We need a 1U fibre splice box with a pull-out drawer for the installers who fit out data halls. They bring in a fixed cable, splice its 48 fibres to pigtails and give the customer 24 duplex LC ports (OM4) at the front. With the boxes they use now they have to work behind the rack, and they hate it. I want everything reachable from the front aisle, including the place where the cable comes in, so the drawer should come out at least 200 mm. It should also come right away without tools for people who splice at a bench. We'd make about 4,000 a year.

It goes in a standard 19 inch rack: 482.6 mm across the front, M6 holes 465.1 x 31.75 mm apart, a 450 mm opening and 44.45 mm of height. The cabinets have 300 mm behind the front rails for the box itself, glands and cable not counted. Some have a door close to the front, so the box must be able to sit at least 25 mm further back. There should be four cable entries for M20 glands. Stored bare fibre must not bend tighter than 30 mm radius. The rooms are dry and clean.

One person lifts it into the rack, so keep it under 3.5 kg with pigtails. The drawer should slide with no more than 30 N. Open, its front has to carry 20 N of hands and cords. Shut, it has to stay shut against a 100 N pull, and a 70 N tug on a snagged patch cord mustn't damage it. On cost, I'd like to stay below 30 euros for everything except the LC adapters and pigtails.

**Design reasoning**

**What has to move**

The panel, the pigtails and the splices must stay in one fixed relation, or the fibres flex at every opening. So the front panel, the fibre coil and the splice store all sit on the drawer. The cable could be anchored on the fixed housing instead, but then its stripped tubes would bend each time, and the entry would stay at the back. I anchor it on the drawer's rear wall. The price is a loop of slack cable behind the box.

That wall must therefore reach the mouth of the housing. Take a single slide at the brief's limits: 300 mm less 25 mm of setback allows a box 275 mm deep and a drawer of about 270 mm. Pulled out 200 mm, it still has 70 mm under the roof, and that is where the glands are. A two-stage slide brings the wall to the mouth. The housing is 433 mm wide and 250 mm deep. A carriage runs 122 mm in it, and the drawer runs 115 mm in the carriage. At 237 mm the rear wall stands at the housing's mouth, and each stage is still guided over about 120 mm.

Bought ball slides would run more easily, but a pair would take a large share of 30 euros. I make the middle member from one folded sheet: two angle arms joined by a strap.

**The open drawer**

The moving mass is about 1.7 kg, or 17 N, centred near the carriage's tips. With 20 N on the panel, tabs at the housing's mouth hold the drawer's tail down with about 19 N. The tips carry 17 + 20 + 19 = 56 N. Each carriage arm sees 28 N x 122 mm = 3,400 N·mm at the ledge's front end. Its section, a 27 mm foot with a web 9.9 mm high overall in 1.5 mm steel, has a modulus of about 40 mm³, so the stress is 85 MPa. I take the steel to yield at 210 MPa; DC01 and DX51D don't guarantee that, so the order must ask for it.

The carriage slides on the housing's ledges, under guides lanced from its sides, at the same height as the tabs' undersides. Carriage and drawer have 0.7 mm of vertical play there. The carriage is galvanised, not painted, because paint eats that play: four painted faces at 0.07 mm already leave the drawer 0.42 mm. Bare, the slide would stick when pushed at one lock, so the carriage gets a dry coat of PTFE lacquer. At 0.015 mm a face it takes only 0.03 mm more.

Two dogs at the carriage's rear meet the rear guides and end the first stage. Catches under the drawer floor, 1.5 mm deep, meet shoulders on the carriage and end the second. Raising the front by 3.5 degrees lifts the catches, 37 mm ahead of the drawer's tail, by 2.3 mm. They clear, and the drawer comes away without tools.

**Staying shut**

A friction catch that holds 100 N also needs 100 N to open, which is far from a 30 N drawer. I use two quarter-turn locks whose wings double as handles. Each turns an eccentric disc behind a tab of the housing. Pointing down, the disc passes through an offset 8.4 mm hole; turned level, it overlaps the tab by 1.8 mm. At 50 N a lock, acting 4.2 mm from the axis, the 4 mm stem sees 33 MPa in bending and 4 MPa in tension. The tab is 20 mm high and 1 mm thick. With a lever of 5 mm at most, it sees 250 / 3.33 = 75 MPa.

**Twenty-four ports across the front**

I buy LC duplex adapters with the SC simplex flange, 22 x 9.3 mm. Laid flat, 24 flanges need 528 mm, so they stand upright at 16.5 mm pitch. The row is 389 mm wide and fits between the lock knobs, which are 398 mm apart.

The panel is 1.2 mm steel with 10 mm flanges above and below, held by two screws 415 mm apart. A 70 N pull in the middle gives 70 x 415 / 4 = 7,260 N·mm. The section through a port and its screw holes has a modulus of about 61 mm³, so the stress is 119 MPa.

**Storing 48 splices**

Four trays of 12 at 10.2 mm each would stack 41 mm high, and there are only 36 mm between the drawer's floor and the roof's lip. Two cassettes of 24 stack to 20.4 mm. Each measures 155 x 92 x 9 mm and holds two combs of twelve splice protectors, two to a slot. Formers of R30 stand inside the fibre loops. Cassettes and lids sit on one M5 stud under a round nut, with pegs that stop them turning when the nut is off. The pigtails run round the stack in a tied coil and enter at the open corners.

The rear wall has two U notches 23 mm wide and two plates with 20.5 mm holes. The plates can be bent out by hand for an angled entry. A perforated strip between them takes the cable's strength member.

Steel in a cable can bring in a dangerous voltage, so two M5 studs in the rear wall join it to the rack. One points inward and takes the cable's steel, the other points out and takes a 6 mm² lead. The wall stays unpainted round them, so that the lugs bear on bare steel. The installer cuts the lead as long as the cable's slack, so that it stays on when the drawer is lifted out.

**Making it**

At 4,000 a year I avoid dedicated press tools. Housing, drawer and panel are turret-punched, folded and powder-coated. The housing is 1 mm DC01 and weighs about 1.0 kg; 1.5 mm would add half a kilogram and use up the mass limit. The ears are 2 mm steel, laser-cut and folded, one blank bent either way. Their 44 mm slots let the box sit up to 28 mm further back.

The carriage is laser-cut from 1.5 mm DX51D, folded and sprayed with the PTFE lacquer. Its dogs stay flat until it is in the housing, since upright they could not pass the guides. Locks are moulded in PA6-GF30, cassettes, lids and combs in ABS, and fibre keepers in PA6. One lock fits both sides and one comb fits all four places. Pigtails, adapters, dust caps, clips, wraps and fasteners are bought.

**Order of assembly**

1. Press the clinch nuts into the housing. Slide the carriage in from the front and bend up its dogs.
2. Fit adapters and locks to the panel.
3. Press the three studs into the drawer, screw on the panel, and add cable clips and pigtails.
4. Stack the cassettes with combs, keepers and lids, then run down the nut and fit the caps.
5. Put the finished drawer in with its front raised.
6. Screw on the ears and try the travel.

**Check against the brief**

- Rack fit: met. The front is 482.6 x 43.6 mm in 44.45 mm of height, its slots are 465.1 x 31.75 mm apart, and the body is 442.5 mm over the ear screws' heads in the 450 mm opening.
- Depth: met, 250 mm of the 300 mm, or 278 mm when set fully back; the outer earth stud stands out 3 mm more, beside the glands. Setback: met, 28 mm for 25 mm.
- Travel: met, 237 mm, and 209 mm past the rails when set back, against 200 mm. Removal without tools: met, as the 1.5 mm catches lift by 2.3 mm. Reach from the front: met for ports and splices, missed in part for the cable entries: the glands' outer ends and the outer earth stud stay under the roof, so the glands and the earth lead are fitted with the drawer lifted out. The rear wall must move forward in the drawer by at least a gland's outer length plus the 28 mm of setback; room for the coil and the cassettes has to be worked out.
- 24 duplex ports and 48 splices: met, with 24 adapters and four combs of twelve.
- Four M20 entries: present. The plates' holes leave a locknut only 14 mm from the gland's axis to the drawer's floor; that fit, and how firmly a gland clamps in the 23 mm notches, are to be tested.
- 30 mm bend radius: met. The formers are R30. The tightest turn is that of a fibre from the innermost slot that hugs the far comb's hook. With the combs 28 mm from the cassette's middle it would be 29.8 mm, so they stand at 28.5 mm: 29.8 + 0.5 = 30.3 mm. Laid along the wall the fibre turns at 33 mm.
- Mass: met. Housing 1.0, drawer with pigtails 1.7, carriage 0.3 and ears 0.2 make 3.2 kg, under 3.5 kg.
- Sliding force: met by the sum, cable not counted. Pushed at one lock, the slide wedges above a friction of 121 / 415 = 0.29, so bare, at 0.35, it would stick. With the carriage's PTFE coat I reckon with 0.15. About 60 N of contact force then gives 60 x 0.15 = 9 N when pushed straight, and 9 / (1 - 0.15 x 415 / 121) = 19 N at one lock. There, 30 N is reached at a friction of 0.18, so the coat's friction and wear are to be tested. The cable's drag wedges the slide too: at 0.15 and one lock, 30 N leaves only 30 x (1 - 0.15 x 415 / 121) - 9 = 5.6 N for it, taken at the middle. The drag is to be measured.
- 20 N on the open drawer: the carriage is sound at 85 MPa. The ledges' front corners take nearly 60 N each, with an estimated peak of 170 MPa, to be tested.
- 100 N on the shut drawer: met when both locks share it, 75 MPa in the tabs and, pulled at the middle, 100 x 415 / 4 / 61 = 170 MPa in the panel. Pulled at one lock alone, its stem sees about 75 MPa and its tab 150 MPa, to be tested.
- 70 N on a cord: the panel bears it at 119 MPa and bows about 1 mm. The bought adapter's latch is to be tested.
- Cost: not costed. The folded carriage, the absence of press tools and the shared mouldings serve it, but the pieces and the work have yet to be priced against 30 euros.
- Dry, clean rooms: met, with paint or zinc on the sheet steel, which is bare only round the earth studs and at the carriage's cut edges.

The weak spots come from a thin, plain slide. I estimate that the open panel hangs 2.5 mm low, and 4.4 mm with 20 N on it, so it dips in front of the unit below. Pushed sideways when open, the slide may take a set from 50 to 70 N. Both call for a stiffer carriage, whose section is still to be calculated. The dip also calls for less vertical play in the slide, as the play alone lets the panel down by more than 1 mm; how little the folds and the paint allow has to be worked out. Hard pulls will slowly lean the dogs back. They must be made stiffer, or the drawer may one day fall out; how stiff has to be worked out and tested. The lock's disc has only 0.4 mm behind its tab before paint, which is little for folded sheet; the play it needs must be derived from the folds' tolerances.

To the buyer: the model that follows still lacks three changes, the rear wall set further forward, the stiffer carriage with less play and the stiffer dogs. All must be in it before we release the box for production.

design.py (build123d, millimetres) builds the pieces and their assembly, and ends with product, the parts list, where each made piece names the folder of its shop programs. Its other words: bodies: what moves as one, the first standing still; joins: how the copies of a body hold; joints: a tree, each at 0 in the pose drawn; holds_by: the pair that keeps a setting, or hand, or load; flexible: thin and springy; stops: copies that meet at the end of a range; cables: drawn only; order: each copy with the way it comes from, and how far; show: about six seconds of the product at work; stands: false if it is held, hung or bolted down; mounted: what a wall, door or bench holds; set: formed after fitting; in_place: wound, tied or threaded where it sits; carries: the load of its use; yearly: how many are made in a year; spec: the ratings, loads, sizes and flows of such a product; turn: leaves its place by turning; tools: tool points with their payload. Part 1 of 2:

FILE: design.py
from math import cos, radians, sin, sqrt, tan

from build123d import *


# Rack face: IEC 60297, 19 inch, 1U
RACK_W, RACK_H = 482.6, 43.6
RACK_HOLES, RACK_SLOT = (465.1, 31.75), (11, 7)
MID_Z = RACK_H / 2

# Housing: y = 0 is the face of the ears
T, BEND_R, CORNER_R = 1, 1, 2
BEND = BEND_R + T
HALF_W, REAR_Y = 216.5, 246
BOTTOM_Z, TOP_Z = 0.3, 42.8
LEDGE_X = 206
ROOF_Y, SIDE_Y, SIDE_CHAMFER = 14, 6, 3
LIP_X, LIP_Y, LIP_CHAMFER = 201.5, 4.5, 3
JOG_Y, JOG_DROP, JOG_ANGLE = 13.5, 1.5, 16  # a flatter step clears the brake's die
TAB_X, TAB_Y, TAB_Z, RELIEF = 201.5, 3, (14, 34), 1.5
HOLD_Z, GUSSET_X = 11.9, (208.5, 210.5)  # gussets under the tabs hold the drawer down at this height, as the guides do the carriage
KEEP_D, KEEP_DROP = 8.4, 1.8  # set below the lock, so that its pawl passes only when it points down
NUT_HOLE = 6.4
EAR_NUTS = [(27, 29.6), (85, 16.5)]  # y, z
NUTS = EAR_NUTS + [(157, 16.5), (217, 29.6)]
GUIDE, GUIDES_Y, GUIDE_Z = (14, 5.5), (60, 116.5), HOLD_Z + T / 2  # lanced from the sides, behind the ears
BACK_STOP_X, BACK_STOP_Z = 208.5, (4, 13)  # folded in from each side, it keeps the carriage in
OVERRUN = 2  # the back stops stand clear of the shut carriage, so that the panel seats on the ledges alone

# Ears
EAR_T, EAR_R, EAR_CORNER = 2, 2, 3
EAR_L, EAR_STEP_Y, EAR_STEP_Z = 124, 29, 37.5
EAR_SLOT, EAR_SLOT_AHEAD = (44, 5.5), 9  # the box can be set 28 back

# Front panel
PANEL_T, PANEL_X, FLANGE = 1.2, 215.5, 10
SILL_X, SILL_Z, SILL_RELIEF_Z = 200, 0.2, 3.4  # a relief notch at each end of the lower flange
STROKE = 237
PANEL_BACK = PANEL_T - STROKE
PORTS, PORT_PITCH, PORT_Z = 24, 16.5, 19.6
CUTOUT, FIX_PITCH, FIX_HOLE = (9.7, 13.2), 18, 2.4  # SC simplex footprint, with room for the paint
LOCK_X, LOCK_Z, LOCK_HOLE = 207.5, 22, 7.6
KEEP_Z = LOCK_Z - KEEP_DROP + 0.2  # the drawer rides higher on its paint
LUG_W, LUG_SLOT_R = 3.6, (5.55, 7.75)  # under each knob, a slot ends the lock's quarter turn
SCREW_Z, SCREW_D, SCREW_L, SINK_D, SINK_HOLE = 9.5, 3, 5, 5.5, 3.8

# Carriage: the middle member of the slide, two angle arms and a strap under the drawer; it comes out half as far
CARRIAGE_T, CARRIAGE_R, CARRIAGE_Z = 1.5, 1.2, BOTTOM_Z + T
CARRIAGE_BEND, SIDE_PLAY = CARRIAGE_R + CARRIAGE_T, 0.3
CARRIAGE_X, ARM_X, TIP_X, STRAP_W = HALF_W - T - SIDE_PLAY, 188, 203, 18
TOP_PLAY = 0.7  # of carriage and drawer under tabs and guides, with room for bends and paint
WEB_Z, TIP_Z, TAPER_Y = HOLD_Z - TOP_PLAY, 7.5, -10
END_Y = GUIDES_Y[1] + GUIDE[0] / 2 - CARRIAGE_R
CARRIAGE_OUT = REAR_Y + BEND_R - END_Y - CARRIAGE_BEND
TIP_Y, DRAWER_OUT = PANEL_T - CARRIAGE_OUT, STROKE - CARRIAGE_OUT
DOG_X, DOG_Z = (192.5, CARRIAGE_X - CARRIAGE_BEND), 13.5  # two dogs, bent up after fitting, meet the guides and the back stops
STRAP_LIP_X, STRAP_LIP_Z = 100, 7.5  # stiffens the strap between the glands
SHOULDER, CATCH_Y = (7, 12), -30  # the drawer's catches meet these shoulders

# Drawer
DRAWER_T, DRAWER_Z = 1.2, CARRIAGE_Z + CARRIAGE_T
DRAWER_BEND, FLOOR_Z = BEND_R + DRAWER_T, DRAWER_Z + DRAWER_T
DRAWER_X, RIM_Z = CARRIAGE_X - CARRIAGE_T - SIDE_PLAY, HOLD_Z - TOP_PLAY
FLOOR_X, RIM_END_Y = DRAWER_X - DRAWER_BEND, 7.3
RAMP_L, RAMP_H = 2, 1.4  # leads each side's rear end in under the guides
WALL_Y = TAB_Y + T
WALL_X, WALL_Z = TAB_X - 1, 37  # the wall passes between the tabs; its lugs behind them are left out
TOE_X, TOE_Z, TOE_R = FLOOR_X - RELIEF, 9.5, 4
CATCH_X, CATCH, LIFT = 185, (8, 2.1), 3.5  # lanced down from the floor; raising the front by 3.5 degrees frees it
FRONT_LIP_Z, FIX_TAB_X, FIX_TAB_Z = 8, (197, FLOOR_X), 14.5
COLLAR_H = 1.1
NOTCH_X, NOTCH_Z = (159, 182), 7.5  # notches and strip holes are raised clear of the bend
GLAND_X, GLAND_Z, GLAND_D = 119, 18, 20.5  # M20 gland
PLATE_X, PLATE_Z, SLIT = (98, 142), 32.5, 2
HINGE_SLOT = (3, 15)
STRIP_X, STRIP_Z, STRIP_SLOT = 51, 21, (46.5, 2)
STRIP_PITCH, STRIP_COUNT, STRIP_HOLES_Z, HOLE_D = (10, 6.5), (10, 2), 11.9, 4.5
BEND_SLITS = [(0, STRIP_X + HINGE_SLOT[0] / 2), (PLATE_X[0] - SLIT / 2, PLATE_X[1] + SLIT / 2)]
STUD_Y, STUD_D, STUD_L = -110, 5, 35  # the stud's flush head is left out
EARTH_L, EARTH_Z = 12, 26
EARTH_STUDS = [(66, WALL_Y + DRAWER_T, 90), (83, WALL_Y, -90)]  # x, y, turn: inward for the cable's steel, outward for the lead
FLOOR_HOLES = [(196, -30), (196, -65.5), (176, STUD_Y), (136, STUD_Y), (105, STUD_Y)]
BRIDGE = (32, 5, 3)
BRIDGES = [(176, -39.5, 90), (176, -138, 90), (105, -41, 45)]  # x, y, angle

# Adapter, bought with its sleeves, clip and caps: IEC 61754-20 LC duplex; y = 0 is the optical plane, the latches lie toward +x
BODY_W, BODY_H, HALF_L = 9.3, 12.9, 14.5
STEP_X, STEP_Y = (1.5, 2.4), 12.3  # the face is set back on the latch side
FLANGE_H, FLANGE_T, PILOT_D = 22, 1.5, 1.6  # behind the panel
LC_PITCH, LC_PORT, LC_X, LC_CATCH, LC_FLOOR, LEAD_IN = 6.25, 4.69, -1.25, 9.9, 1, 0.3
NECK_W, EAR_WAY_W, EAR_WAY_X, LEVER_WAY_W, LEVER_WAY_X = 3.4, 4.5, (1.6, 2.7), 2.6, 3.75
BOSS_D, BOSS_L, SLEEVE_BORE, FERRULE_BORE = 2.9, 4.1, 1.75, 1.4
SLEEVE_D, SLEEVE_L, FERRULE_D = 1.6, 6.8, 1.25  # the sleeve's slit is left out
WINDOW, WINDOW_PITCH = (3, 0.8), 3.5
CLIP_T, CLIP_R = 0.15, 0.9
CLIP_X, CLIP_Y, CLIP_BACK_Y = (-2.8, 3.4), (1.7, 10.8), (4.8, 9.4)
TONGUE_W, TONGUE_Y, TONGUE_GAP, TONGUE_ANGLE = 2.6, (FLANGE_T + PANEL_T + 0.25, 10), 0.5, 5  # the tongues trap the panel
CAP_D, CAP_RIM_D, CAP_Y, CAP_WEB, CAP_GRIP = 4.4, 6.1, (2, 18), 8, 0.2  # the soft cap stretches over the sleeve holder
PLUG_L = 27  # to the end of the boot

# Cassettes
TRAY_L, TRAY_W, TRAY_END_W, TRAY_H = 155, 92, 82, 9
SHOULDER_X = (49, 54)
TRAY_FLOOR, TRAY_WALL, LID_T = 1.2, 1.6, 1.2
TIER, ROOT_R, DRAFT = TRAY_H + LID_T, 0.4, 0.5
BLOCK = (9, 35)
TIE_NOTCHES = [(20.3, TRAY_W / 2, 5), (59, TRAY_END_W / 2, 3.5), (65, TRAY_END_W / 2, 3.5)]  # x, y, width
NOTCH_TOP, NOTCH_FOOT = 2.6, 1.4
SIDE_HOLES_X, END_HOLE_Y, PIN_D = (34.5, 44.5), 5.2, 2.6
SLIT_X, SLIT_Z, KEEPER_SLIT, KEEPER_HEAD = 72.5, 7, (5, 1.2), (5.6, 1.5, 3.2)
KEEPER, BARB, BARB_Y = (4.8, 1), 0.6, (1.7, 10)
HUB_D, HUB_HOLE, RING_X, RING_D, RING_HOLE = 8.6, 5.5, 20, 6, 3
CURB_X, CURB_R, CURB_W = 62, 34, 26  # guides the stored loops
FORMER_X, FORMER_R, FORMER_W = 44, 30, 38  # inside the loops, it keeps their least radius
HOLD_TABS = [(28, TRAY_W / 2 - TRAY_WALL, 270), (CURB_X, 0, 180)]  # root x, y, heading
HOLD_TAB = (9, 6)
COMB_Y, COMB_L, COMB_H, COMB_FLOOR = 28.5, 24, 7.7, 1  # far enough out for a turn of R30 from every slot
SPLICES, SLOTS, SLOT_PITCH, FIN_T = 12, 6, 2.55, 1.2  # two protectors to a slot
FIN_LIP, FIN_LIP_X, LIP_WINDOW = (5, 1, 0.45), 3, (5.4, 1.5)  # lips: length, gap, lead-in
FIN_LIP_Z = COMB_H - FIN_LIP[2]
COMB_STEP = (0.5, 6.1)  # under the hooks
COMB_W = SLOTS * SLOT_PITCH + FIN_T + 2 * COMB_STEP[0]
COMB_PEG_X, COMB_PEG_D = 8, 2
HOOK, HOOK_NOSE, HOOK_PLAY = (5, 1, 7.6), 0.55, 0.15  # two hooks snap over each comb
HOOK_Z = COMB_STEP[1] + HOOK_PLAY
LID_WING_X, LID_WING, LID_HOLE_Y, LID_HOLE_X = 30, 0.7, 40, 70.5
LID_SLOT, LID_SLOT_X = (2, 5), 73
KEYS, KEY_D = [(LID_HOLE_X, END_HOLE_Y), (-LID_HOLE_X, -END_HOLE_Y)], 1.8  # pegs key each cassette to the floor or lid below
LABEL, LABEL_X = (37, 70, 0.1), -40.5
NUT_D, NUT_H = 16, 5

# Lock: its wing stands upright when it is open, and level when it is shut; y = 0 is the panel's face
KNOB_D, KNOB_T, WING_T, WING_H = 17, 1.4, 2.6, 10
ORING_D, ORING_CORD, ORING_GAP = 8, 1.5, 1.2  # squeezed under the knob, it keeps the lock as set
STEM_D, COLLAR_D, PAWL_D, PAWL_T, E_CLIP_T = 4, 5.2, 7.2, 2.5, 0.7
LOCK_PLAY, PAWL_PLAY = 0.2, 0.4
PAWL_Y = TAB_Y + T + PAWL_PLAY

# Pigtail coil, anticlockwise: x, y, heading
FIBRE_D, FIBRE_TURN = 0.9, 35
COLOURS = ["#b0202c", "#1f8a4c", "#1d4fb0", "#e8cf1c", "#f4f4f4", "#8c8c90",
           "#6b3a26", "#5b2c91", "#62cfc0", "#17171a", "#f2601c", "#ee7f9a"]  # IEC 60304
TWISTS = [(160, -135, 84), (124, -44, 140), (-124, -52, 228)]
WRAPS = [(84, -179, 0), (27, -26, 177), (-4, -13, 180), (-142, -93, 268)]
LOOSE = [(154, -88, 108), (-66, -20, 190), (-124, -156, 318), (-60, -181, 0)]  # where the bundle fans out
TWIST_RISE, TWIST_R, TWIST_WIRE, TWIST_BASE = 11.5, 7, 2.6, 19
WRAP_D, WRAP_WALL, WRAP_PITCH, WRAP_TURNS = 10.4, 0.6, 9, 3

SIDES = (1, -1)
UP = (Align.CENTER, Align.CENTER, Align.MIN)
DOWN = (Align.CENTER, Align.CENTER, Align.MAX)


def across(y):
    """Sketch plane (x, z) at y; it extrudes toward -y."""
    return Plane.XZ.offset(-y)


def patch(u0, u1, v0, v1, mode=Mode.ADD):
    """Rectangle between two pairs of limits."""
    with Locations(((u0 + u1) / 2, (v0 + v1) / 2)):
        Rectangle(abs(u1 - u0), abs(v1 - v0), mode=mode)


def block(x, y, z, mode=Mode.ADD):
    """Box between three pairs of limits."""
    with Locations((sum(x) / 2, sum(y) / 2, sum(z) / 2)):
        Box(*(abs(b - a) for a, b in (x, y, z)), mode=mode)


def outline(*points):
    """Face from corners (u, v) or (u, v, radius)."""
    with BuildSketch() as face:
        with BuildLine():
            FilletPolyline([p[:2] for p in points], radius=[(*p, 0)[2] for p in points], close=True)
        make_face()
    return face.sketch


def folded(points, t=T, r=BEND_R):
    """Section of a bent sheet, from the corners of its middle line."""
    with BuildSketch() as section:
        with BuildLine():
            FilletPolyline(*points, radius=r + t / 2)
        trace(line_width=t)
    return section.sketch


def fourfold():
    """Mirrors the open sketch about both of its axes."""
    mirror(about=Plane.YZ)
    mirror(about=Plane.XZ)


def drafted(sketch, way, angle=1):
    """Extrusion of a sketch along a vector; a positive angle narrows it."""
    solids = []
    for face in sketch.faces():
        with BuildPart() as body:
            extrude(face, Vector(way).length, dir=way)
            base = Plane(face.center(), z_dir=way)
            draft(body.faces().filter_by(base, reverse=True), base, angle)
        solids += body.solids()
    return Part(solids)


def lance(root, size, t):
    """Tab cut toward +y of a plane that lies at its root, in the sheet's middle, and turned up along that plane's z."""
    width, length = size
    with BuildPart() as tab:
        with BuildSketch(Plane.YZ):
            add(folded([(-2 * t, 0), (0, 0), (0, length)], t, t / 4))
        extrude(amount=width / 2, both=True)
    with Locations(root), Locations((0, (length - t) / 2)):
        Box(width, length + t, t, mode=Mode.SUBTRACT)
    add(root * tab.part)


def tab_corners():
    """Corners (x, z, radius) round a lock tab, from its top to the gusset at its root."""
    return [(TAB_X, TAB_Z[1], CORNER_R), (TAB_X, TAB_Z[0], CORNER_R), (GUSSET_X[0], TAB_Z[0], 1), (GUSSET_X[1], HOLD_Z, 1)]


def make_housing():
    side_x, roof_z, ledge_z = HALF_W - T / 2, TOP_Z - T / 2, BOTTOM_Z + T / 2
    with BuildPart() as housing:
        with BuildSketch(across(REAR_Y)):
            add(folded([(0, roof_z), (side_x, roof_z), (side_x, ledge_z), (LEDGE_X, ledge_z)]))
        extrude(amount=REAR_Y - PANEL_T)
        # The ledges' front ends stop the shut drawer
        with BuildSketch(Plane.YZ):
            add(outline((0, HOLD_Z - RELIEF), (SIDE_Y, HOLD_Z - RELIEF), (SIDE_Y, TOP_Z - BEND - SIDE_CHAMFER),
                        (SIDE_Y + SIDE_CHAMFER, TOP_Z - BEND), (ROOF_Y, TOP_Z - BEND), (ROOF_Y, TOP_Z), (0, TOP_Z)))
        extrude(amount=HALF_W, mode=Mode.SUBTRACT)
        # Lip, stepped down under the panel's flange
        with BuildSketch(Plane.YZ):
            foot = JOG_Y - JOG_DROP / tan(radians(JOG_ANGLE))
            add(folded([(ROOF_Y, roof_z), (JOG_Y, roof_z), (foot, roof_z - JOG_DROP), (LIP_Y, roof_z - JOG_DROP)]))
        extrude(amount=LIP_X)
        chamfer(housing.edges().filter_by(Axis.Z).sort_by_distance((LIP_X, LIP_Y, roof_z))[0], LIP_CHAMFER)
        # Tab: keeps the lock, and holds down the side of the open drawer
        with BuildSketch(Plane.XY.offset(HOLD_Z)):
            add(folded([(side_x, SIDE_Y), (side_x, TAB_Y + T / 2), (TAB_X, TAB_Y + T / 2)]))
        tab = extrude(amount=TAB_Z[1] - HOLD_Z, mode=Mode.PRIVATE)
        with BuildSketch(across(SIDE_Y)):
            add(outline((HALF_W, TAB_Z[1]), *tab_corners(), (HALF_W, HOLD_Z)))
            with Locations((LOCK_X, KEEP_Z)):
                Circle(KEEP_D / 2, mode=Mode.SUBTRACT)
        add(tab & extrude(amount=SIDE_Y, mode=Mode.PRIVATE))
        # Back stop
        with BuildSketch(Plane.XY.offset(BACK_STOP_Z[0])):
            stop_y = REAR_Y + OVERRUN + BEND - T / 2
            add(folded([(side_x, REAR_Y - T), (side_x, stop_y), (BACK_STOP_X, stop_y)]))
        extrude(amount=BACK_STOP_Z[1] - BACK_STOP_Z[0])
        fillet(housing.edges().filter_by(Axis.Y).filter_by_position(Axis.X, BACK_STOP_X - 0.1, BACK_STOP_X + 0.1), CORNER_R)
        with Locations(Plane.YZ.offset(side_x)), Locations(*NUTS):
            Cylinder(NUT_HOLE / 2, T, mode=Mode.SUBTRACT)
        for y in GUIDES_Y:
            lance(Plane((side_x, y, GUIDE_Z), x_dir=(0, -1, 0), z_dir=(-1, 0, 0)), GUIDE, T)
        mirror(about=Plane.YZ)
    return housing.part


def ear_corners():
    """Corners (y, z, radius) round the end of an ear's leg."""
    return [(EAR_L, 0, EAR_CORNER), (EAR_L, EAR_STEP_Z, EAR_CORNER), (EAR_STEP_Y, EAR_STEP_Z, CORNER_R), (EAR_STEP_Y, RACK_H, CORNER_R)]


def make_right_ear():
    leg_x = HALF_W + EAR_T / 2
    with BuildPart() as ear:
        with BuildSketch():
            add(folded([(RACK_W / 2, EAR_T / 2), (leg_x, EAR_T / 2), (leg_x, EAR_L)], EAR_T, EAR_R))
        extrude(amount=RACK_H)
        fillet(ear.edges().filter_by(Axis.Y).group_by(Axis.X)[-1], EAR_CORNER)
        with BuildSketch(Plane.YZ):
            add(outline((0, 0), *ear_corners(), (0, RACK_H)))
            with Locations(*[(y + EAR_SLOT_AHEAD, z) for y, z in EAR_NUTS]):
                SlotOverall(*EAR_SLOT, mode=Mode.SUBTRACT)
        extrude(amount=RACK_W, mode=Mode.INTERSECT)
        with BuildSketch(across(EAR_T)), Locations((RACK_HOLES[0] / 2, MID_Z)), GridLocations(0, RACK_HOLES[1], 1, 2):
            SlotOverall(*RACK_SLOT)
        extrude(amount=EAR_T, mode=Mode.SUBTRACT)
    return ear.part


def make_left_ear():
    return mirror(make_right_ear(), Plane.YZ)


def arm_corners():
    """Corners (x, y, radius) along the inner edge of a carriage's arm, from the strap to the tip."""
    nose_x = ARM_X - SHOULDER[0]
    return [(ARM_X, END_Y - STRAP_W, 6), (ARM_X, CATCH_Y, 1), (nose_x, CATCH_Y, 1), (nose_x, CATCH_Y - SHOULDER[1], 6),
            (TIP_X, TIP_Y + FLANGE + 3, 6), (TIP_X, TIP_Y, CORNER_R)]


def web_corners():
    """Corners (y, z, radius) along the top of an arm's web, from its tip."""
    return [(TIP_Y, TIP_Z, CORNER_R), (TAPER_Y, WEB_Z, 6), (END_Y, WEB_Z, 1)]


def make_carriage(flat_dogs=0):
    """flat_dogs: the length of the dogs in the blank, before they are bent up."""
    t = CARRIAGE_T
    foot_z, web_x, lip_y = CARRIAGE_Z + t / 2, CARRIAGE_X - t / 2, END_Y + CARRIAGE_BEND - t / 2
    with BuildPart() as carriage:
        with BuildSketch(across(END_Y)):
            add(folded([(0, foot_z), (web_x, foot_z), (web_x, WEB_Z)], t, CARRIAGE_R))
        extrude(amount=END_Y - TIP_Y)
        with BuildSketch(Plane.YZ):
            add(outline((END_Y, 0), *web_corners()[::-1], (TIP_Y, 0)))
        extrude(amount=HALF_W, mode=Mode.INTERSECT)
        with BuildSketch():
            add(outline((0, TIP_Y - 1), (CARRIAGE_X, TIP_Y - 1), (CARRIAGE_X, TIP_Y), *arm_corners()[::-1], (0, END_Y - STRAP_W)))
        extrude(amount=DRAWER_Z, dir=(0, 0, 1), mode=Mode.SUBTRACT)
        # The strap's lip, and the dog
        flanges = [((0, STRAP_LIP_X), STRAP_LIP_Z)]
        if flat_dogs:
            block(DOG_X, (END_Y, END_Y + flat_dogs), (CARRIAGE_Z, CARRIAGE_Z + t))
            fillet(carriage.edges().filter_by(Axis.Z).group_by(Axis.Y)[-1], CORNER_R)
        else:
            flanges.append((DOG_X, DOG_Z))
        for (x0, x1), top in flanges:
            with BuildSketch(Plane.YZ.offset(x0)):
                add(folded([(END_Y - t, foot_z), (lip_y, foot_z), (lip_y, top)], t, CARRIAGE_R))
            extrude(amount=x1 - x0)
            tips = carriage.edges(Select.LAST).filter_by(Axis.Y).group_by(Axis.Z)[-1]
            fillet(tips.filter_by_position(Axis.X, 1, HALF_W), CORNER_R)
        mirror(about=Plane.YZ)
    return carriage.part


def wall_corners():
    """Corners (x, z, radius) up the end of the rear wall, and those of its gland notch."""
    notch = (NOTCH_X[1] - NOTCH_X[0]) / 2
    return ([(TOE_X, TOE_Z, 1), (WALL_X, TOE_Z, TOE_R), (WALL_X, WALL_Z, CORNER_R)],
            [(NOTCH_X[1], WALL_Z, CORNER_R), (NOTCH_X[1], NOTCH_Z, notch), (NOTCH_X[0], NOTCH_Z, notch), (NOTCH_X[0], WALL_Z, CORNER_R)])


def relief_corners():
    """Corners (x, y) of the relief between a side and the rear wall."""
    return [(FLOOR_X, RIM_END_Y), (FLOOR_X, WALL_Y - BEND), (TOE_X, WALL_Y - BEND)]

def make_drawer():
    t = DRAWER_T
    floor_z, rim_x, front_y = DRAWER_Z + t / 2, DRAWER_X - t / 2, PANEL_BACK + DRAWER_BEND
    length, width, height = BRIDGE
    with BuildPart() as bridge:
        with BuildSketch(Plane.XZ):
            add(folded([(-length / 2 - t, 0), (-length / 2, 0), (height - length / 2, height), (length / 2 - height, height),
                        (length / 2, 0), (length / 2 + t, 0)], t, t / 2))
        extrude(amount=width / 2, both=True)
    with BuildPart() as drawer:
        with BuildSketch(across(RIM_END_Y)):
            add(folded([(0, floor_z), (rim_x, floor_z), (rim_x, RIM_Z)], t))
        extrude(amount=RIM_END_Y - front_y)
        fillet(drawer.edges().filter_by(Axis.X).group_by(Axis.Z)[-1].sort_by(Axis.Y)[0], CORNER_R)
        with BuildSketch(Plane.YZ):
            add(outline((RIM_END_Y, RIM_Z - RAMP_H), (RIM_END_Y, RIM_Z), (RIM_END_Y - RAMP_L, RIM_Z)))
        extrude(amount=HALF_W, mode=Mode.SUBTRACT)
        with BuildSketch():
            add(outline((0, RIM_END_Y), (0, WALL_Y - BEND_R), (TOE_X, WALL_Y - BEND_R), *relief_corners()[::-1]))
        extrude(amount=FLOOR_Z, dir=(0, 0, 1), mode=Mode.SUBTRACT)
        # Rear wall: gland notch, gland plate and anchor strip, each slit free along the bend
        with BuildSketch(Plane.YZ):
            add(folded([(WALL_Y - BEND, floor_z), (WALL_Y + t / 2, floor_z), (WALL_Y + t / 2, WALL_Z)], t))
        wall = extrude(amount=TOE_X, mode=Mode.PRIVATE)
        with BuildSketch(across(WALL_Y + t)):
            end, notch = wall_corners()
            add(outline((0, 0), (TOE_X, 0), *end, (0, WALL_Z)))
            add(outline((0, 0), (TOE_X, 0), (TOE_X, WALL_Z), *notch, (0, WALL_Z)), mode=Mode.INTERSECT)
            with Locations((GLAND_X, GLAND_Z)):
                Circle(GLAND_D / 2, mode=Mode.SUBTRACT)
            with Locations((0, STRIP_HOLES_Z)), GridLocations(*STRIP_PITCH, *STRIP_COUNT):
                Circle(HOLE_D / 2, mode=Mode.SUBTRACT)
            with Locations((sum(PLATE_X) / 2, PLATE_Z)):
                SlotOverall(PLATE_X[1] - PLATE_X[0] + SLIT, SLIT, mode=Mode.SUBTRACT)
            with Locations((STRIP_SLOT[0] / 2 + T, STRIP_Z)):
                SlotOverall(*STRIP_SLOT, mode=Mode.SUBTRACT)
            with Locations((PLATE_X[1], GLAND_Z)):
                Rectangle(*HINGE_SLOT, mode=Mode.SUBTRACT)
            patch(PLATE_X[0] - SLIT / 2, PLATE_X[0] + SLIT / 2, 0, PLATE_Z, Mode.SUBTRACT)
            patch(STRIP_X - HINGE_SLOT[0] / 2, STRIP_X + HINGE_SLOT[0] / 2, 0, STRIP_Z + SLIT / 2, Mode.SUBTRACT)
            for x0, x1 in BEND_SLITS:
                patch(x0, x1, 0, DRAWER_Z + DRAWER_BEND, Mode.SUBTRACT)
        add(wall & extrude(amount=DRAWER_BEND, mode=Mode.PRIVATE))
        # Front lip, which rises to a tab with an M3 collar
        with BuildSketch(Plane.YZ):
            add(folded([(front_y + t, floor_z), (PANEL_BACK + t / 2, floor_z), (PANEL_BACK + t / 2, FRONT_LIP_Z)], t))
        extrude(amount=FIX_TAB_X[1])
        block(FIX_TAB_X, (PANEL_BACK, PANEL_BACK + t), (FRONT_LIP_Z, FIX_TAB_Z))
        fillet(drawer.edges().filter_by(Axis.Y).filter_by_position(Axis.Z, FIX_TAB_Z - 0.1, FIX_TAB_Z + 0.1), CORNER_R)
        with Locations(across(PANEL_BACK)), Locations((LOCK_X, SCREW_Z)):
            Cylinder((SCREW_D + t) / 2, t + COLLAR_H, align=DOWN)
            Cylinder(SCREW_D / 2, t + COLLAR_H, align=DOWN, mode=Mode.SUBTRACT)
        # Holes, tie bridges and the catch in the floor
        with Locations(*[(x, y, floor_z) for x, y in FLOOR_HOLES]):
            Cylinder(HOLE_D / 2, t, mode=Mode.SUBTRACT)
        with Locations(*[Location((x, y, floor_z), angle) for x, y, angle in BRIDGES]):
            Box(length + t, width, t, mode=Mode.SUBTRACT)
            add(bridge.part)
        lance(Plane((CATCH_X, CATCH_Y + CATCH[0] / 2, floor_z), x_dir=(0, -1, 0), z_dir=(0, 0, -1)), CATCH, t)
        mirror(about=Plane.YZ)
        with Locations((0, STUD_Y, floor_z)):
            Cylinder(STUD_D / 2, t, mode=Mode.SUBTRACT)
            with Locations(*KEYS):
                Cylinder(PIN_D / 2, t, mode=Mode.SUBTRACT)
        with Locations(across(WALL_Y)), Locations(*[(x, EARTH_Z) for x, _, _ in EARTH_STUDS]):
            Cylinder(STUD_D / 2, t, align=DOWN, mode=Mode.SUBTRACT)
    return drawer.part


def lug_slot():
    """Corners of the right lock's slot, about its axis; it runs from above to inboard."""
    (near, far), end = LUG_SLOT_R, LUG_W / 2
    return [(end, far), (-far, far, far), (-far, -end), (-near, -end), (-near, near, near), (end, near)]


def make_panel():
    sill_z, top_z, mid = SILL_Z + PANEL_T / 2, RACK_H - PANEL_T / 2, PANEL_T / 2
    with BuildPart() as panel:
        with BuildSketch(Plane.YZ):
            add(folded([(FLANGE, top_z), (mid, top_z), (mid, sill_z), (FLANGE, sill_z)], PANEL_T))
        extrude(amount=PANEL_X)
        # The lower flange lies between the ledges
        block((SILL_X, PANEL_X), (0, FLANGE), (0, SILL_RELIEF_Z), Mode.SUBTRACT)
        with BuildSketch(across(PANEL_T)):
            add(outline((SILL_X + RELIEF, 0), (PANEL_X, 0, CORNER_R), (PANEL_X, SILL_RELIEF_Z), (SILL_X + RELIEF, SILL_RELIEF_Z)))
        extrude(amount=PANEL_T)
        fillet(panel.edges().filter_by(Axis.Z).group_by(Axis.Y)[-1].filter_by_position(Axis.X, 1, PANEL_X), CORNER_R)
        with BuildSketch(across(PANEL_T)), Locations((LOCK_X, LOCK_Z)):
            Circle(LOCK_HOLE / 2)
            add(outline(*lug_slot()))
        extrude(amount=PANEL_T, mode=Mode.SUBTRACT)
        with Locations(across(0)), Locations((LOCK_X, SCREW_Z)):
            CounterSinkHole(SINK_HOLE / 2, SINK_D / 2, PANEL_T, 90)
        mirror(about=Plane.YZ)
        with BuildSketch(across(PANEL_T)), Locations((0, PORT_Z)):
            with GridLocations(PORT_PITCH, 0, PORTS, 1):
                Rectangle(*CUTOUT)
            with GridLocations(PORT_PITCH, FIX_PITCH, PORTS, 2):
                Circle(FIX_HOLE / 2)
        extrude(amount=PANEL_T, mode=Mode.SUBTRACT)
    return panel.part


def tray_corners():
    """Corners of a quarter of the cassette's outline."""
    return [(TRAY_L / 2, 0), (TRAY_L / 2, TRAY_END_W / 2), (SHOULDER_X[1], TRAY_END_W / 2), (SHOULDER_X[0], TRAY_W / 2)]


def hold_tabs(root, margin):
    """Plan of the tabs that hold the fibre loops down."""
    length, half = HOLD_TAB[0] + margin, HOLD_TAB[1] / 2 + margin
    with BuildSketch(Plane.XY.offset(TRAY_H - TRAY_FLOOR)) as tabs:
        with Locations(*[Location((x, y), heading) for x, y, heading in HOLD_TABS]):
            add(outline((-root, -half), (length, -half, half - 0.5), (length, half, half - 0.5), (-root, half)))
        fourfold()
    return tabs.sketch


def hook_places():
    """Roots of the combs' hooks; each one's nose points to its own +y."""
    return [Location((0, s * COMB_Y - way * (COMB_W / 2 + HOOK_PLAY), TRAY_FLOOR), 90 - 90 * way) for s in SIDES for way in SIDES]


def comb_hook():
    w, t, h = HOOK
    with BuildSketch() as plan:
        patch(-w / 2, w / 2, -t, 0)
    with BuildPart() as hook:
        add(drafted(plan.sketch, (0, 0, h), DRAFT))
        with BuildSketch(Plane.YZ):
            add(outline((-t / 2, HOOK_Z), (HOOK_NOSE, HOOK_Z), (HOOK_NOSE, HOOK_Z + 0.3), (-0.2, h), (-t / 2, h)))
        extrude(amount=w / 2 - 0.2, both=True)
    return hook.part


def tray_windows():
    """Windows under the hold-down tabs and the hooks' noses, and tie slots under the walls."""
    with BuildSketch(Plane.XY.offset(HOOK_Z)) as under_nose:
        patch(-HOOK[0] / 2 - 0.2, HOOK[0] / 2 + 0.2, -0.06, 1.4)
    with BuildPart() as windows:
        add(drafted(hold_tabs(0.2, 0.5), (0, 0, TRAY_FLOOR - TRAY_H), -1))
        with Locations(*hook_places()):
            add(drafted(under_nose.sketch, (0, 0, -HOOK_Z - TRAY_FLOOR), -DRAFT))
        with BuildSketch():
            for x, y, w in TIE_NOTCHES:
                patch(x - w / 2, x + w / 2, y - 4, y)
            fourfold()
        extrude(amount=NOTCH_FOOT, dir=(0, 0, 1))
    return windows.part


def curb(x, radius, width):
    """Plan of a curved wall whose outer face crosses the x axis at x."""
    with BuildSketch() as plan:
        with Locations((x - radius, 0)):
            Circle(radius)
            Circle(radius - TRAY_WALL, mode=Mode.SUBTRACT)
        patch(x - radius, x + 1, -width / 2, width / 2, Mode.INTERSECT)
    return plan.sketch


def make_cassette():
    end_x, block_y, wall = TRAY_L / 2, BLOCK[1] / 2, TRAY_WALL
    floor, rise = Plane.XY.offset(TRAY_FLOOR), (0, 0, TRAY_H - TRAY_FLOOR)
    with BuildSketch() as plan:
        add(outline((0, 0), *tray_corners(), (0, TRAY_W / 2)))
        fourfold()
    # The room inside, open at the four corners, round the end blocks, curbs, formers, hub and lid seats
    with BuildSketch(floor) as room:
        add(outline((0, 0), (end_x - BLOCK[0], 0), (end_x - BLOCK[0], block_y, 2), (end_x, block_y), (end_x, TRAY_END_W / 2 - wall),
                    (SHOULDER_X[1] - 0.7, TRAY_END_W / 2 - wall), (SHOULDER_X[0] - 0.7, TRAY_W / 2 - wall), (0, TRAY_W / 2 - wall)))
        patch(end_x - BLOCK[0] + wall, end_x - wall, 0, block_y - wall)
        fourfold()
    with BuildSketch(floor) as posts:
        add([curb(CURB_X + wall, CURB_R + wall, CURB_W), curb(FORMER_X, FORMER_R, FORMER_W)])
        mirror(about=Plane.YZ)
        Circle(HUB_D / 2)
        with GridLocations(2 * RING_X, 0, 2, 1):
            Circle(RING_D / 2)
    with BuildPart() as tray:
        add(drafted(plan.sketch, (0, 0, TRAY_H)))
        add(drafted(room.sketch, rise, -1), mode=Mode.SUBTRACT)
        add(drafted(posts.sketch, rise))
        roots = tray.edges().filter_by_position(Axis.Z, TRAY_FLOOR - 0.1, TRAY_FLOOR + 0.1)
        fillet(roots.filter_by_position(Axis.X, 1 - end_x, end_x - 1), ROOT_R)
        extrude(hold_tabs(0.8, 0), TRAY_FLOOR, dir=(0, 0, 1))
        with Locations(*hook_places()):
            add(comb_hook())
        add(tray_windows(), mode=Mode.SUBTRACT)
        Cone(HUB_HOLE / 2, HUB_HOLE / 2 + 0.1, TRAY_H, align=UP, mode=Mode.SUBTRACT)
        with Locations(floor), GridLocations(2 * RING_X, 0, 2, 1):
            Cone(RING_HOLE / 2 - 0.1, RING_HOLE / 2, rise[2], align=UP, mode=Mode.SUBTRACT)
        with GridLocations(2 * COMB_PEG_X, 2 * COMB_Y, 2, 2):
            Cylinder(COMB_PEG_D / 2, TRAY_FLOOR, align=UP, mode=Mode.SUBTRACT)
        with Locations(*KEYS):
            Cylinder(KEY_D / 2, LID_T - 0.1, align=DOWN)
        with BuildSketch(Plane.XY.offset(TRAY_H)):
            for x, y, w in TIE_NOTCHES:
                patch(x - w / 2, x + w / 2, y - wall - 1, y)
            patch(SLIT_X - KEEPER[0] / 2 + 0.2, SLIT_X + KEEPER[0] / 2 - 0.2, block_y - wall - 1, block_y + 1)  # seat of the keeper's tip
            fourfold()
        extrude(amount=NOTCH_TOP, dir=(0, 0, -1), mode=Mode.SUBTRACT)
        for turn in (0, 180):
            add([Rot(Z=turn) * holes for holes in tray_wall_holes()], mode=Mode.SUBTRACT)
    return tray.part


def tray_wall_holes():
    """Pin holes and keeper slits of the +y wall, and pin holes of the +x end."""
    depth, out = TRAY_WALL + 0.5, 8
    with BuildPart() as side:
        with BuildSketch(across(TRAY_W / 2 - depth)), Locations(*[(s * x, TRAY_H / 2) for x in SIDE_HOLES_X for s in SIDES]):
            Circle(PIN_D / 2)
        with BuildSketch(across(TRAY_END_W / 2 - depth)), Locations((0, SLIT_Z)), GridLocations(2 * SLIT_X, 0, 2, 1):
            Rectangle(*KEEPER_SLIT)
        extrude(amount=-out)
    with BuildPart() as end:
        with BuildSketch(Plane.YZ.offset(TRAY_L / 2 - depth)), Locations((0, TRAY_H / 2)), GridLocations(2 * END_HOLE_Y, 0, 2, 1):
            Circle(PIN_D / 2)
        extrude(amount=out)
    return side.part, end.part


def make_lid():
    y = TRAY_W / 2
    with BuildPart() as lid:
        with BuildSketch():
            add(outline((0, 0), *tray_corners()[:-1], (SHOULDER_X[0] - LID_WING, y + LID_WING), (LID_WING_X, y + LID_WING),
                        (LID_WING_X, y), (0, y)))
            with Locations(*[(x, LID_HOLE_Y) for x in SIDE_HOLES_X], (LID_HOLE_X, END_HOLE_Y)):
                Circle(PIN_D / 2, mode=Mode.SUBTRACT)
            with Locations((LID_SLOT_X, 0)):
                Rectangle(*LID_SLOT, mode=Mode.SUBTRACT)
            Circle(HUB_HOLE / 2, mode=Mode.SUBTRACT)
            fourfold()
        extrude(amount=LID_T, dir=(0, 0, 1))
        # Pegs that sit in the cassette's seats
        with GridLocations(2 * RING_X, 0, 2, 1):
            Cylinder(RING_HOLE / 2 - 0.2, 2, align=DOWN)
    return lid.part


def lip_places():
    """Middles of the lips of a comb's slots; they are staggered, so that no fin is thinned from both sides."""
    return [((-1) ** n * FIN_LIP_X, (n - (SLOTS - 1) / 2) * SLOT_PITCH) for n in range(SLOTS)]


def comb_windows():
    """Windows under the lips."""
    with BuildSketch(Plane.XY.offset(FIN_LIP_Z)) as plan, Locations(*lip_places()):
        Rectangle(*LIP_WINDOW)
    return drafted(plan.sketch, (0, 0, -FIN_LIP_Z), -DRAFT)


def make_splice_holder():
    """Comb for twelve crimp protectors of 30 x 3 x 1.2; its springy fins close over them with lips."""
    (length, gap, lead), root = FIN_LIP, LIP_WINDOW[1] / 2 + 0.05
    with BuildSketch(Plane.XY.offset(COMB_FLOOR)) as fins, GridLocations(0, SLOT_PITCH, 1, SLOTS + 1):
        Rectangle(COMB_L, FIN_T)
    with BuildSketch(Plane.XY.offset(COMB_FLOOR)) as steps, GridLocations(0, COMB_W - FIN_T, 1, 2):
        Rectangle(COMB_L, FIN_T)
    with BuildPart() as lips:
        with BuildSketch(Plane.YZ):
            add(outline((root, -lead), (root, lead), (gap / 2, 0)))
        extrude(amount=length / 2, both=True)
        mirror(about=Plane.XZ)
    with BuildPart() as comb:
        Box(COMB_L, COMB_W, COMB_FLOOR, align=UP)
        add(drafted(fins.sketch, (0, 0, COMB_H - COMB_FLOOR), DRAFT))
        add(drafted(steps.sketch, (0, 0, COMB_STEP[1] - COMB_FLOOR), DRAFT))
        add(comb_windows(), mode=Mode.SUBTRACT)
        with Locations((0, 0, FIN_LIP_Z)), Locations(*lip_places()):
            add(lips.part)
        with GridLocations(2 * COMB_PEG_X, 0, 2, 1):
            Cylinder(COMB_PEG_D / 2 - 0.1, TRAY_FLOOR - 0.1, align=DOWN)
    return comb.part


def make_keeper():
    """Snapped through the cassette's wall, it bars the fibres in at an entry; y = 0 is the wall's face."""
    x, t, (tip, root) = KEEPER[0] / 2, KEEPER[1], BARB_Y
    with BuildPart() as keeper:
        Box(*KEEPER_HEAD, align=(Align.CENTER, Align.MAX, Align.CENTER))
        fillet(keeper.edges().filter_by(Axis.Y), 0.6)
        with BuildSketch():
            reach = (TRAY_END_W - BLOCK[1]) / 2 + TRAY_WALL
            add(outline((-x, 0), (x, 0), (x, tip - 0.8), (x - 2 * t, tip - 0.8), (x - 2 * t, root, 0.4), (x - t, root, 0.4), (x - t, tip),
                        (x + BARB, tip), (x, root / 2), (x, root), (x - 0.5, reach, 0.8), (0.5 - x, reach, 0.8), (-x, root)))
        extrude(amount=t / 2, both=True)
    return keeper.part


def make_lock():
    """Open: the pawl points down, the stop lug up."""
    r, back, face, pad = KNOB_D / 2, -ORING_GAP, -ORING_GAP - KNOB_T, -LOCK_PLAY
    journal, clip_y, stem, disc = LOCK_HOLE / 2 - LOCK_PLAY, PANEL_T + E_CLIP_T, STEM_D / 2, PAWL_D / 2
    near, far = LUG_SLOT_R[0] + 0.25, LUG_SLOT_R[1] - 0.45
    with BuildPart() as pawl:  # an eccentric disc; its cone finds the tab's hole, its chamfer leads in behind the tab
        with BuildSketch():
            add(outline((0, PAWL_Y - 0.05), (disc - 0.25, PAWL_Y), (disc, PAWL_Y + 0.25), (disc, PAWL_Y + PAWL_T - 1),
                        (disc - 0.8, PAWL_Y + PAWL_T - 0.05), (0, PAWL_Y + PAWL_T)))
        revolve(axis=Axis.Y)
    with BuildPart() as pads:  # on both sides of the O-ring, they keep the knob from tilting
        with BuildSketch():
            add(outline((0, face + 0.2), (r - 0.3, face + 0.7), (r - 0.3, pad - 0.1), (0, pad)))
        revolve(axis=Axis.Y)
        with BuildSketch(across(0)):
            add(outline((-r, -near - 0.1), (0, -near), (r, -near - 0.1), (r, near + 0.1), (0, near), (-r, near + 0.1)))
        extrude(amount=-face, mode=Mode.SUBTRACT)
    with BuildPart() as lock:
        with BuildSketch(Plane.YZ):
            add(outline((face + 0.4, 0.6 - r), (face + 0.4, r - 0.6), (face - WING_H, r - 1.5, 3), (face - WING_H, 1.5 - r, 3)))
        extrude(amount=WING_T / 2, both=True)
        fillet(lock.edges().filter_by_position(Axis.Y, face - WING_H - 1, face).filter_by(Axis.X, reverse=True), 0.8)
        with BuildSketch():
            add(outline((0, face - 0.4), (r, face, 0.6), (r, back - 0.05), (ORING_D / 2, back), (ORING_D / 2, -0.35), (journal, -0.35),
                        (journal, PANEL_T - 0.15), (stem, PANEL_T - 0.15), (stem, clip_y), (COLLAR_D / 2, clip_y),
                        (COLLAR_D / 2, TAB_Y - LOCK_PLAY), (stem, TAB_Y - LOCK_PLAY), (stem, PAWL_Y + 0.5), (0, PAWL_Y + PAWL_T - 0.5)))
        revolve(axis=Axis.Y)
        add([pads.part, Pos(Z=-KEEP_DROP) * pawl.part])
        block((-LUG_W / 2, LUG_W / 2), (back, PANEL_T), (near + 0.05, far))
    return lock.part


# Bought parts
def make_screw(d, length, head_d, head_h, top_d, tip):
    """Cross-recessed pan or button head; the shank points to -z."""
    with BuildPart() as screw:
        with BuildSketch(Plane.XZ):
            with BuildLine():
                Polyline((top_d / 2, head_h), (0, head_h), (0, -length), (tip[0] / 2, -length), (d / 2, tip[1] - length),
                         (d / 2, 0), (head_d / 2, 0), (head_d / 2, head_h / 4))
                RadiusArc((top_d / 2, head_h), (head_d / 2, head_h / 4), head_d / 2)
            make_face()
        revolve(axis=Axis.Z)
        add(Pos(Z=head_h) * cross_recess(d), mode=Mode.SUBTRACT)
    return screw.part


def cross_recess(d):
    with BuildPart() as recess:
        with BuildSketch(Plane.XZ):
            add(outline((-d / 2, 0), (-d / 8, -d / 2), (d / 8, -d / 2), (d / 2, 0)))
        extrude(amount=d / 9, both=True)
        add(Rot(Z=90) * recess.part)
    return recess.part


def make_panel_screw():
    with BuildPart() as screw:
        Cylinder(SCREW_D / 2, SCREW_L, align=DOWN)
        Cone(SINK_HOLE / 2, SINK_D / 2, (SINK_D - SINK_HOLE) / 2, align=DOWN)
        add(cross_recess(SCREW_D), mode=Mode.SUBTRACT)
    return screw.part


def make_ring(outer, bore, height):
    with BuildPart() as ring:
        Cylinder(outer / 2, height, align=UP)
        Hole(bore / 2)
    return ring.part


def make_clinch_nut():
    with BuildPart() as nut:
        Cylinder(8.7 / 2, 2, align=UP)
        Cylinder(NUT_HOLE / 2, 0.9, align=DOWN)
        Hole(5 / 2)
    return nut.part


def make_stud(length=STUD_L):
    with BuildPart() as stud:
        Cylinder(STUD_D / 2, length, align=UP)
        chamfer(stud.edges().sort_by(Axis.Z)[-1], 0.6)
    return stud.part


def make_round_nut():
    with BuildPart() as nut:
        add(make_ring(NUT_D, STUD_D, NUT_H))
        fillet(nut.edges().filter_by(GeomType.CIRCLE).group_by(SortBy.RADIUS)[-1], 1)
    return nut.part


def make_e_clip():
    with BuildPart() as clip:
        add(make_ring(9, STEM_D, E_CLIP_T))
        block((0, 5), (-1.7, 1.7), (0, E_CLIP_T), Mode.SUBTRACT)
    return clip.part

def make_adapter_half():
    """Two like halves make one adapter; the mouth is toward +y."""
    x, z, play = BODY_W / 2, BODY_H / 2, 0.05
    with BuildSketch(across(HALF_L)) as mouth, Locations((LC_X, 0)):
        Rectangle(LC_PORT + 2 * LEAD_IN, LC_PORT + 2 * LEAD_IN)
    with BuildPart() as port:
        # The square that guides the plug's frame, then ways for the latch's root, ears and lever
        with BuildSketch(across(HALF_L)), Locations((LC_X, 0)):
            RectangleRounded(LC_PORT, LC_PORT, 0.25)
        extrude(amount=HALF_L - LC_FLOOR)
        add(drafted(mouth.sketch, (0, -3 * LEAD_IN, 0), 30))
        for span, width in (((LC_X, EAR_WAY_X[0]), NECK_W), (EAR_WAY_X, EAR_WAY_W), ((LC_X, LEVER_WAY_X), LEVER_WAY_W)):
            block(span, (LC_FLOOR, HALF_L), (-width / 2, width / 2))
        # The ears spring out behind the catch, under two windows
        block((EAR_WAY_X[0], LEVER_WAY_X), (LC_FLOOR, LC_CATCH), (-EAR_WAY_W / 2, EAR_WAY_W / 2))
        with BuildSketch(Plane.YZ.offset(LEVER_WAY_X)), Locations((LC_CATCH - WINDOW[0] / 2, 0)), GridLocations(0, WINDOW_PITCH, 1, 2):
            Rectangle(*WINDOW)
        extrude(amount=x - LEVER_WAY_X)
    with BuildPart() as holder:  # for the sleeve
        r, bore, seat, seat_y = BOSS_D / 2, FERRULE_BORE / 2, SLEEVE_BORE / 2, SLEEVE_L / 2 + 2 * play
        with BuildSketch():
            add(outline((seat, 0), (r, 0), (r, BOSS_L - 0.2), (r - 0.2, BOSS_L), (bore + 0.2, BOSS_L), (bore, BOSS_L - 0.2),
                        (bore, seat_y), (seat, seat_y)))
        revolve(axis=Axis.Y)
    with BuildPart() as half:
        block((-x, x), (0, FLANGE_T), (-FLANGE_H / 2, FLANGE_H / 2))
        fillet(half.edges().filter_by(Axis.Y), 1)
        with BuildSketch():
            add(outline((-x, FLANGE_T), (x, FLANGE_T), (x, STEP_Y), (STEP_X[1], STEP_Y), (STEP_X[0], HALF_L), (-x, HALF_L)))
        extrude(amount=z, both=True)
        # Recess for the clip
        with BuildSketch(across(CLIP_BACK_Y[1] + play)):
            patch(-x, 0, -z, z)
            RectangleRounded(BODY_W - 2 * CLIP_T, BODY_H - 2 * CLIP_T, CLIP_R, mode=Mode.SUBTRACT)
        extrude(amount=CLIP_BACK_Y[1] - CLIP_BACK_Y[0] + 2 * play, mode=Mode.SUBTRACT)
        for s in SIDES:
            block((CLIP_X[0] - play, CLIP_X[1] + play), (FLANGE_T, CLIP_Y[1] + play), (s * z, s * (z - CLIP_T)), Mode.SUBTRACT)
            add(Pos(Z=s * LC_PITCH / 2) * port.part, mode=Mode.SUBTRACT)
            add(Pos(LC_X, 0, s * LC_PITCH / 2) * holder.part)
        with Locations(across(0)):
            with Locations((LC_X, 0)), GridLocations(0, LC_PITCH, 1, 2):
                Cylinder(seat, LC_FLOOR, align=DOWN, mode=Mode.SUBTRACT)
            with GridLocations(0, FIX_PITCH, 1, 2):
                Cylinder(PILOT_D / 2, FLANGE_T, align=DOWN, mode=Mode.SUBTRACT)
    return half.part


def make_clip():
    back_x, leg_z = (CLIP_T - BODY_W) / 2, (BODY_H - CLIP_T) / 2
    reach, lift = TONGUE_Y[1] - TONGUE_Y[0] - TONGUE_GAP, radians(TONGUE_ANGLE)
    with BuildPart() as clip:
        with BuildSketch(across(CLIP_BACK_Y[1])):
            add(folded([(back_x, 0), (back_x, leg_z), (CLIP_X[0], leg_z)], CLIP_T, CLIP_R))
        extrude(amount=CLIP_BACK_Y[1] - CLIP_BACK_Y[0])
        with BuildSketch(Plane.XY.offset(leg_z)):
            patch(*CLIP_X, *CLIP_Y)
            patch(-TONGUE_W / 2 - TONGUE_GAP, TONGUE_W / 2 + TONGUE_GAP, TONGUE_Y[0] - TONGUE_GAP, TONGUE_Y[1], Mode.SUBTRACT)
        extrude(amount=CLIP_T / 2, both=True)
        with BuildSketch(Plane.YZ):
            root = TONGUE_Y[1] - TONGUE_GAP
            add(folded([(TONGUE_Y[1], leg_z), (root, leg_z), (root - reach * cos(lift), leg_z + reach * sin(lift))], CLIP_T, CLIP_R))
        extrude(amount=TONGUE_W / 2, both=True)
        mirror(about=Plane.XY)
    return clip.part


def make_dust_cap():
    """Along z from its inner end, which grips the sleeve holder."""
    length, r, rim, grip = CAP_Y[1] - CAP_Y[0], CAP_D / 2, CAP_RIM_D / 2, (BOSS_D - CAP_GRIP) / 2
    with BuildPart() as cap:
        with BuildSketch(Plane.XZ):
            add(outline((grip, 0.4), (grip + 0.2, 0), (r, 0), (r + 0.13, length - 2), (rim, length - 0.8), (rim, length), (rim - 0.7, length),
                        (1.1, length - 2), (1, CAP_WEB + 1), (0, CAP_WEB + 1), (0, CAP_WEB), (grip - 0.1, CAP_WEB), (grip, BOSS_L - CAP_Y[0])))
        revolve(axis=Axis.Z)
    return cap.part


def make_plug():
    """LC plug of a pigtail, IEC 61754-20; y = 0 is the optical plane."""
    nose, frame, rear = LC_CATCH - 8.6, 4.47, 18
    with BuildPart() as plug:
        with BuildSketch(across(rear)):
            RectangleRounded(frame, frame, 0.4)
        extrude(amount=rear - nose)
        with BuildSketch():
            add(outline((2, 2), (3, 2.5), (4.6, LC_CATCH), (4.9, HALF_L), (5.9, 17), (5.1, 17), (4.1, HALF_L), (3.8, LC_CATCH),
                        (2.5, 4.5), (2, 4.5)))
        extrude(amount=2.3 / 2, both=True)
        with BuildSketch():
            add(outline((3.4, 8), (4.2, 8), (4.6, LC_CATCH), (3.8, LC_CATCH)))
        extrude(amount=4.3 / 2, both=True)
        with Locations(across(nose)):
            Cylinder(3.1 / 2, BOSS_L, align=DOWN, mode=Mode.SUBTRACT)
        with Locations(across(LC_CATCH - 10.4)):
            Cylinder(FERRULE_D / 2, 7, align=DOWN)
        with Locations(across(rear)):
            Cone(0.9, 2, PLUG_L - rear, align=DOWN)
    return plug.part


def make_twist_clip():
    """The coil runs through it along x."""
    top = TWIST_RISE + TWIST_R
    with BuildPart() as clip:
        with BuildSketch():
            RectangleRounded(TWIST_BASE, TWIST_BASE, 1)
        extrude(amount=1.5)
        Cylinder(1.2, TWIST_RISE - TWIST_R, align=UP)
        with Locations((0, 0, TWIST_RISE)):
            Torus(TWIST_R, TWIST_WIRE / 2, rotation=(0, 90, 0))
        for s in SIDES:
            with Locations(Location((0, 0, top), (35 * s, 10 * s, 0))):
                Cylinder(1, 6, align=UP)
                with Locations((0, 0, 6)):
                    Sphere(3)
    return clip.part


def make_wrap():
    """Along z, about its middle."""
    band, length = WRAP_PITCH - 0.5, WRAP_PITCH * WRAP_TURNS
    with BuildPart() as wrap:
        with BuildLine():
            Helix(WRAP_PITCH, length, WRAP_D / 2, center=(0, 0, -length / 2))
        with BuildSketch(Plane.XZ), Locations(((WRAP_D - WRAP_WALL) / 2, -length / 2)):
            Rectangle(WRAP_WALL, band)
        sweep(is_frenet=True)
    return wrap.part


PORT_XS = [(i - (PORTS - 1) / 2) * PORT_PITCH for i in range(PORTS)]
OPTIC_Y = PANEL_BACK + FLANGE_T
FERRULES = [(x + LC_X, PORT_Z + s * LC_PITCH / 2) for x in PORT_XS for s in SIDES]
TIERS = [FLOOR_Z, FLOOR_Z + TIER]
STACK_Z = FLOOR_Z + 2 * TIER


def pigtail(n):
    """Way of fibre n: from its plug, round the coil, into a slot of a splice holder."""
    def point(x, y, z, heading):
        return ["drawer", [round(v, 2) for v in (x, y, z)], [round(cos(radians(heading)), 3), round(sin(radians(heading)), 3), 0]]

    def strand(x, y, heading, z, twist, spread=1):
        place = n * 19 % len(FERRULES)  # the fibres lie mixed in the bundle, which twists along its way
        r, a, h = 0.6 * FIBRE_D * sqrt(place + 0.5), radians(137.5 * place + twist), radians(heading)
        return point(x + spread * r * cos(a) * sin(h), y - spread * r * cos(a) * cos(h), z + r * sin(a), heading)

    x, z = FERRULES[n]
    tray, slot = divmod(n, SPLICES)
    side, floor = SIDES[tray < 2], TIERS[tray % 2] + TRAY_FLOOR
    tied, wrapped = FLOOR_Z + TWIST_RISE, FLOOR_Z + WRAP_D / 2
    boot, entry = OPTIC_Y + PLUG_L, TRAY_END_W / 2 - 4 - (SPLICES - 1 - slot) * 1.5
    way = [point(x, boot, z, 90)]
    if x < 15:  # left of the front wrap: through it; else over it
        way += [point(x + FIBRE_TURN, boot + FIBRE_TURN, z - 9 + n % 3, -3), strand(*WRAPS[0], wrapped, 0)]
    elif x < 115:
        turn = min(90, 200 - 1.4 * x)
        way += [point(x + FIBRE_TURN * (1 - cos(radians(turn))), boot + FIBRE_TURN * sin(radians(turn)), z - 2, 90 - turn)]
    way += [strand(*TWISTS[0], tied, 40, 1.3), strand(*LOOSE[0], tied - 2, 70, 2.4), strand(*TWISTS[1], tied, 100, 1.3),
            strand(*WRAPS[1 + n % 2], wrapped, 140), strand(*LOOSE[1], tied - 3, 170, 1.9),
            strand(*TWISTS[2], tied, 200, 1.3), strand(*WRAPS[3], wrapped, 230)]
    if side > 0:  # a further half lap to the right entry
        way += [strand(*LOOSE[2], wrapped, 260, 2.6), strand(*LOOSE[3], wrapped, 290, 1.8),
                strand(*WRAPS[0], wrapped, 180), strand(*TWISTS[0], tied, 220), point(124, STUD_Y + entry - 5, floor + 4, 165)]
    else:
        way += [point(-102, STUD_Y - entry, floor + 3, 0)]
    slot_y, heading = COMB_Y + (slot // 2 - (SLOTS - 1) / 2) * SLOT_PITCH, 90 + 90 * side
    return way + [point(side * TRAY_L / 2, STUD_Y + side * entry, floor + 3, heading),
                  point(side * COMB_L / 2, STUD_Y + side * slot_y, floor + 2.5 + 3 * (slot % 2), heading)]


if __name__ == "__main__":
    half, clip, cap, plug, lock = make_adapter_half(), make_clip(), make_dust_cap(), make_plug(), make_lock()
    cassette, lid, comb, keeper = make_cassette(), make_lid(), make_splice_holder(), make_keeper()
    ear_screw, adapter_screw = make_screw(5, 12, 9.5, 2.75, 5.2, (3.8, 0.6)), make_screw(2, 6, 3.8, 1.66, 2.4, (0.4, 1.6))
    panel_screw, clinch, e_clip, sleeve = make_panel_screw(), make_clinch_nut(), make_e_clip(), make_ring(SLEEVE_D, FERRULE_D, SLEEVE_L)
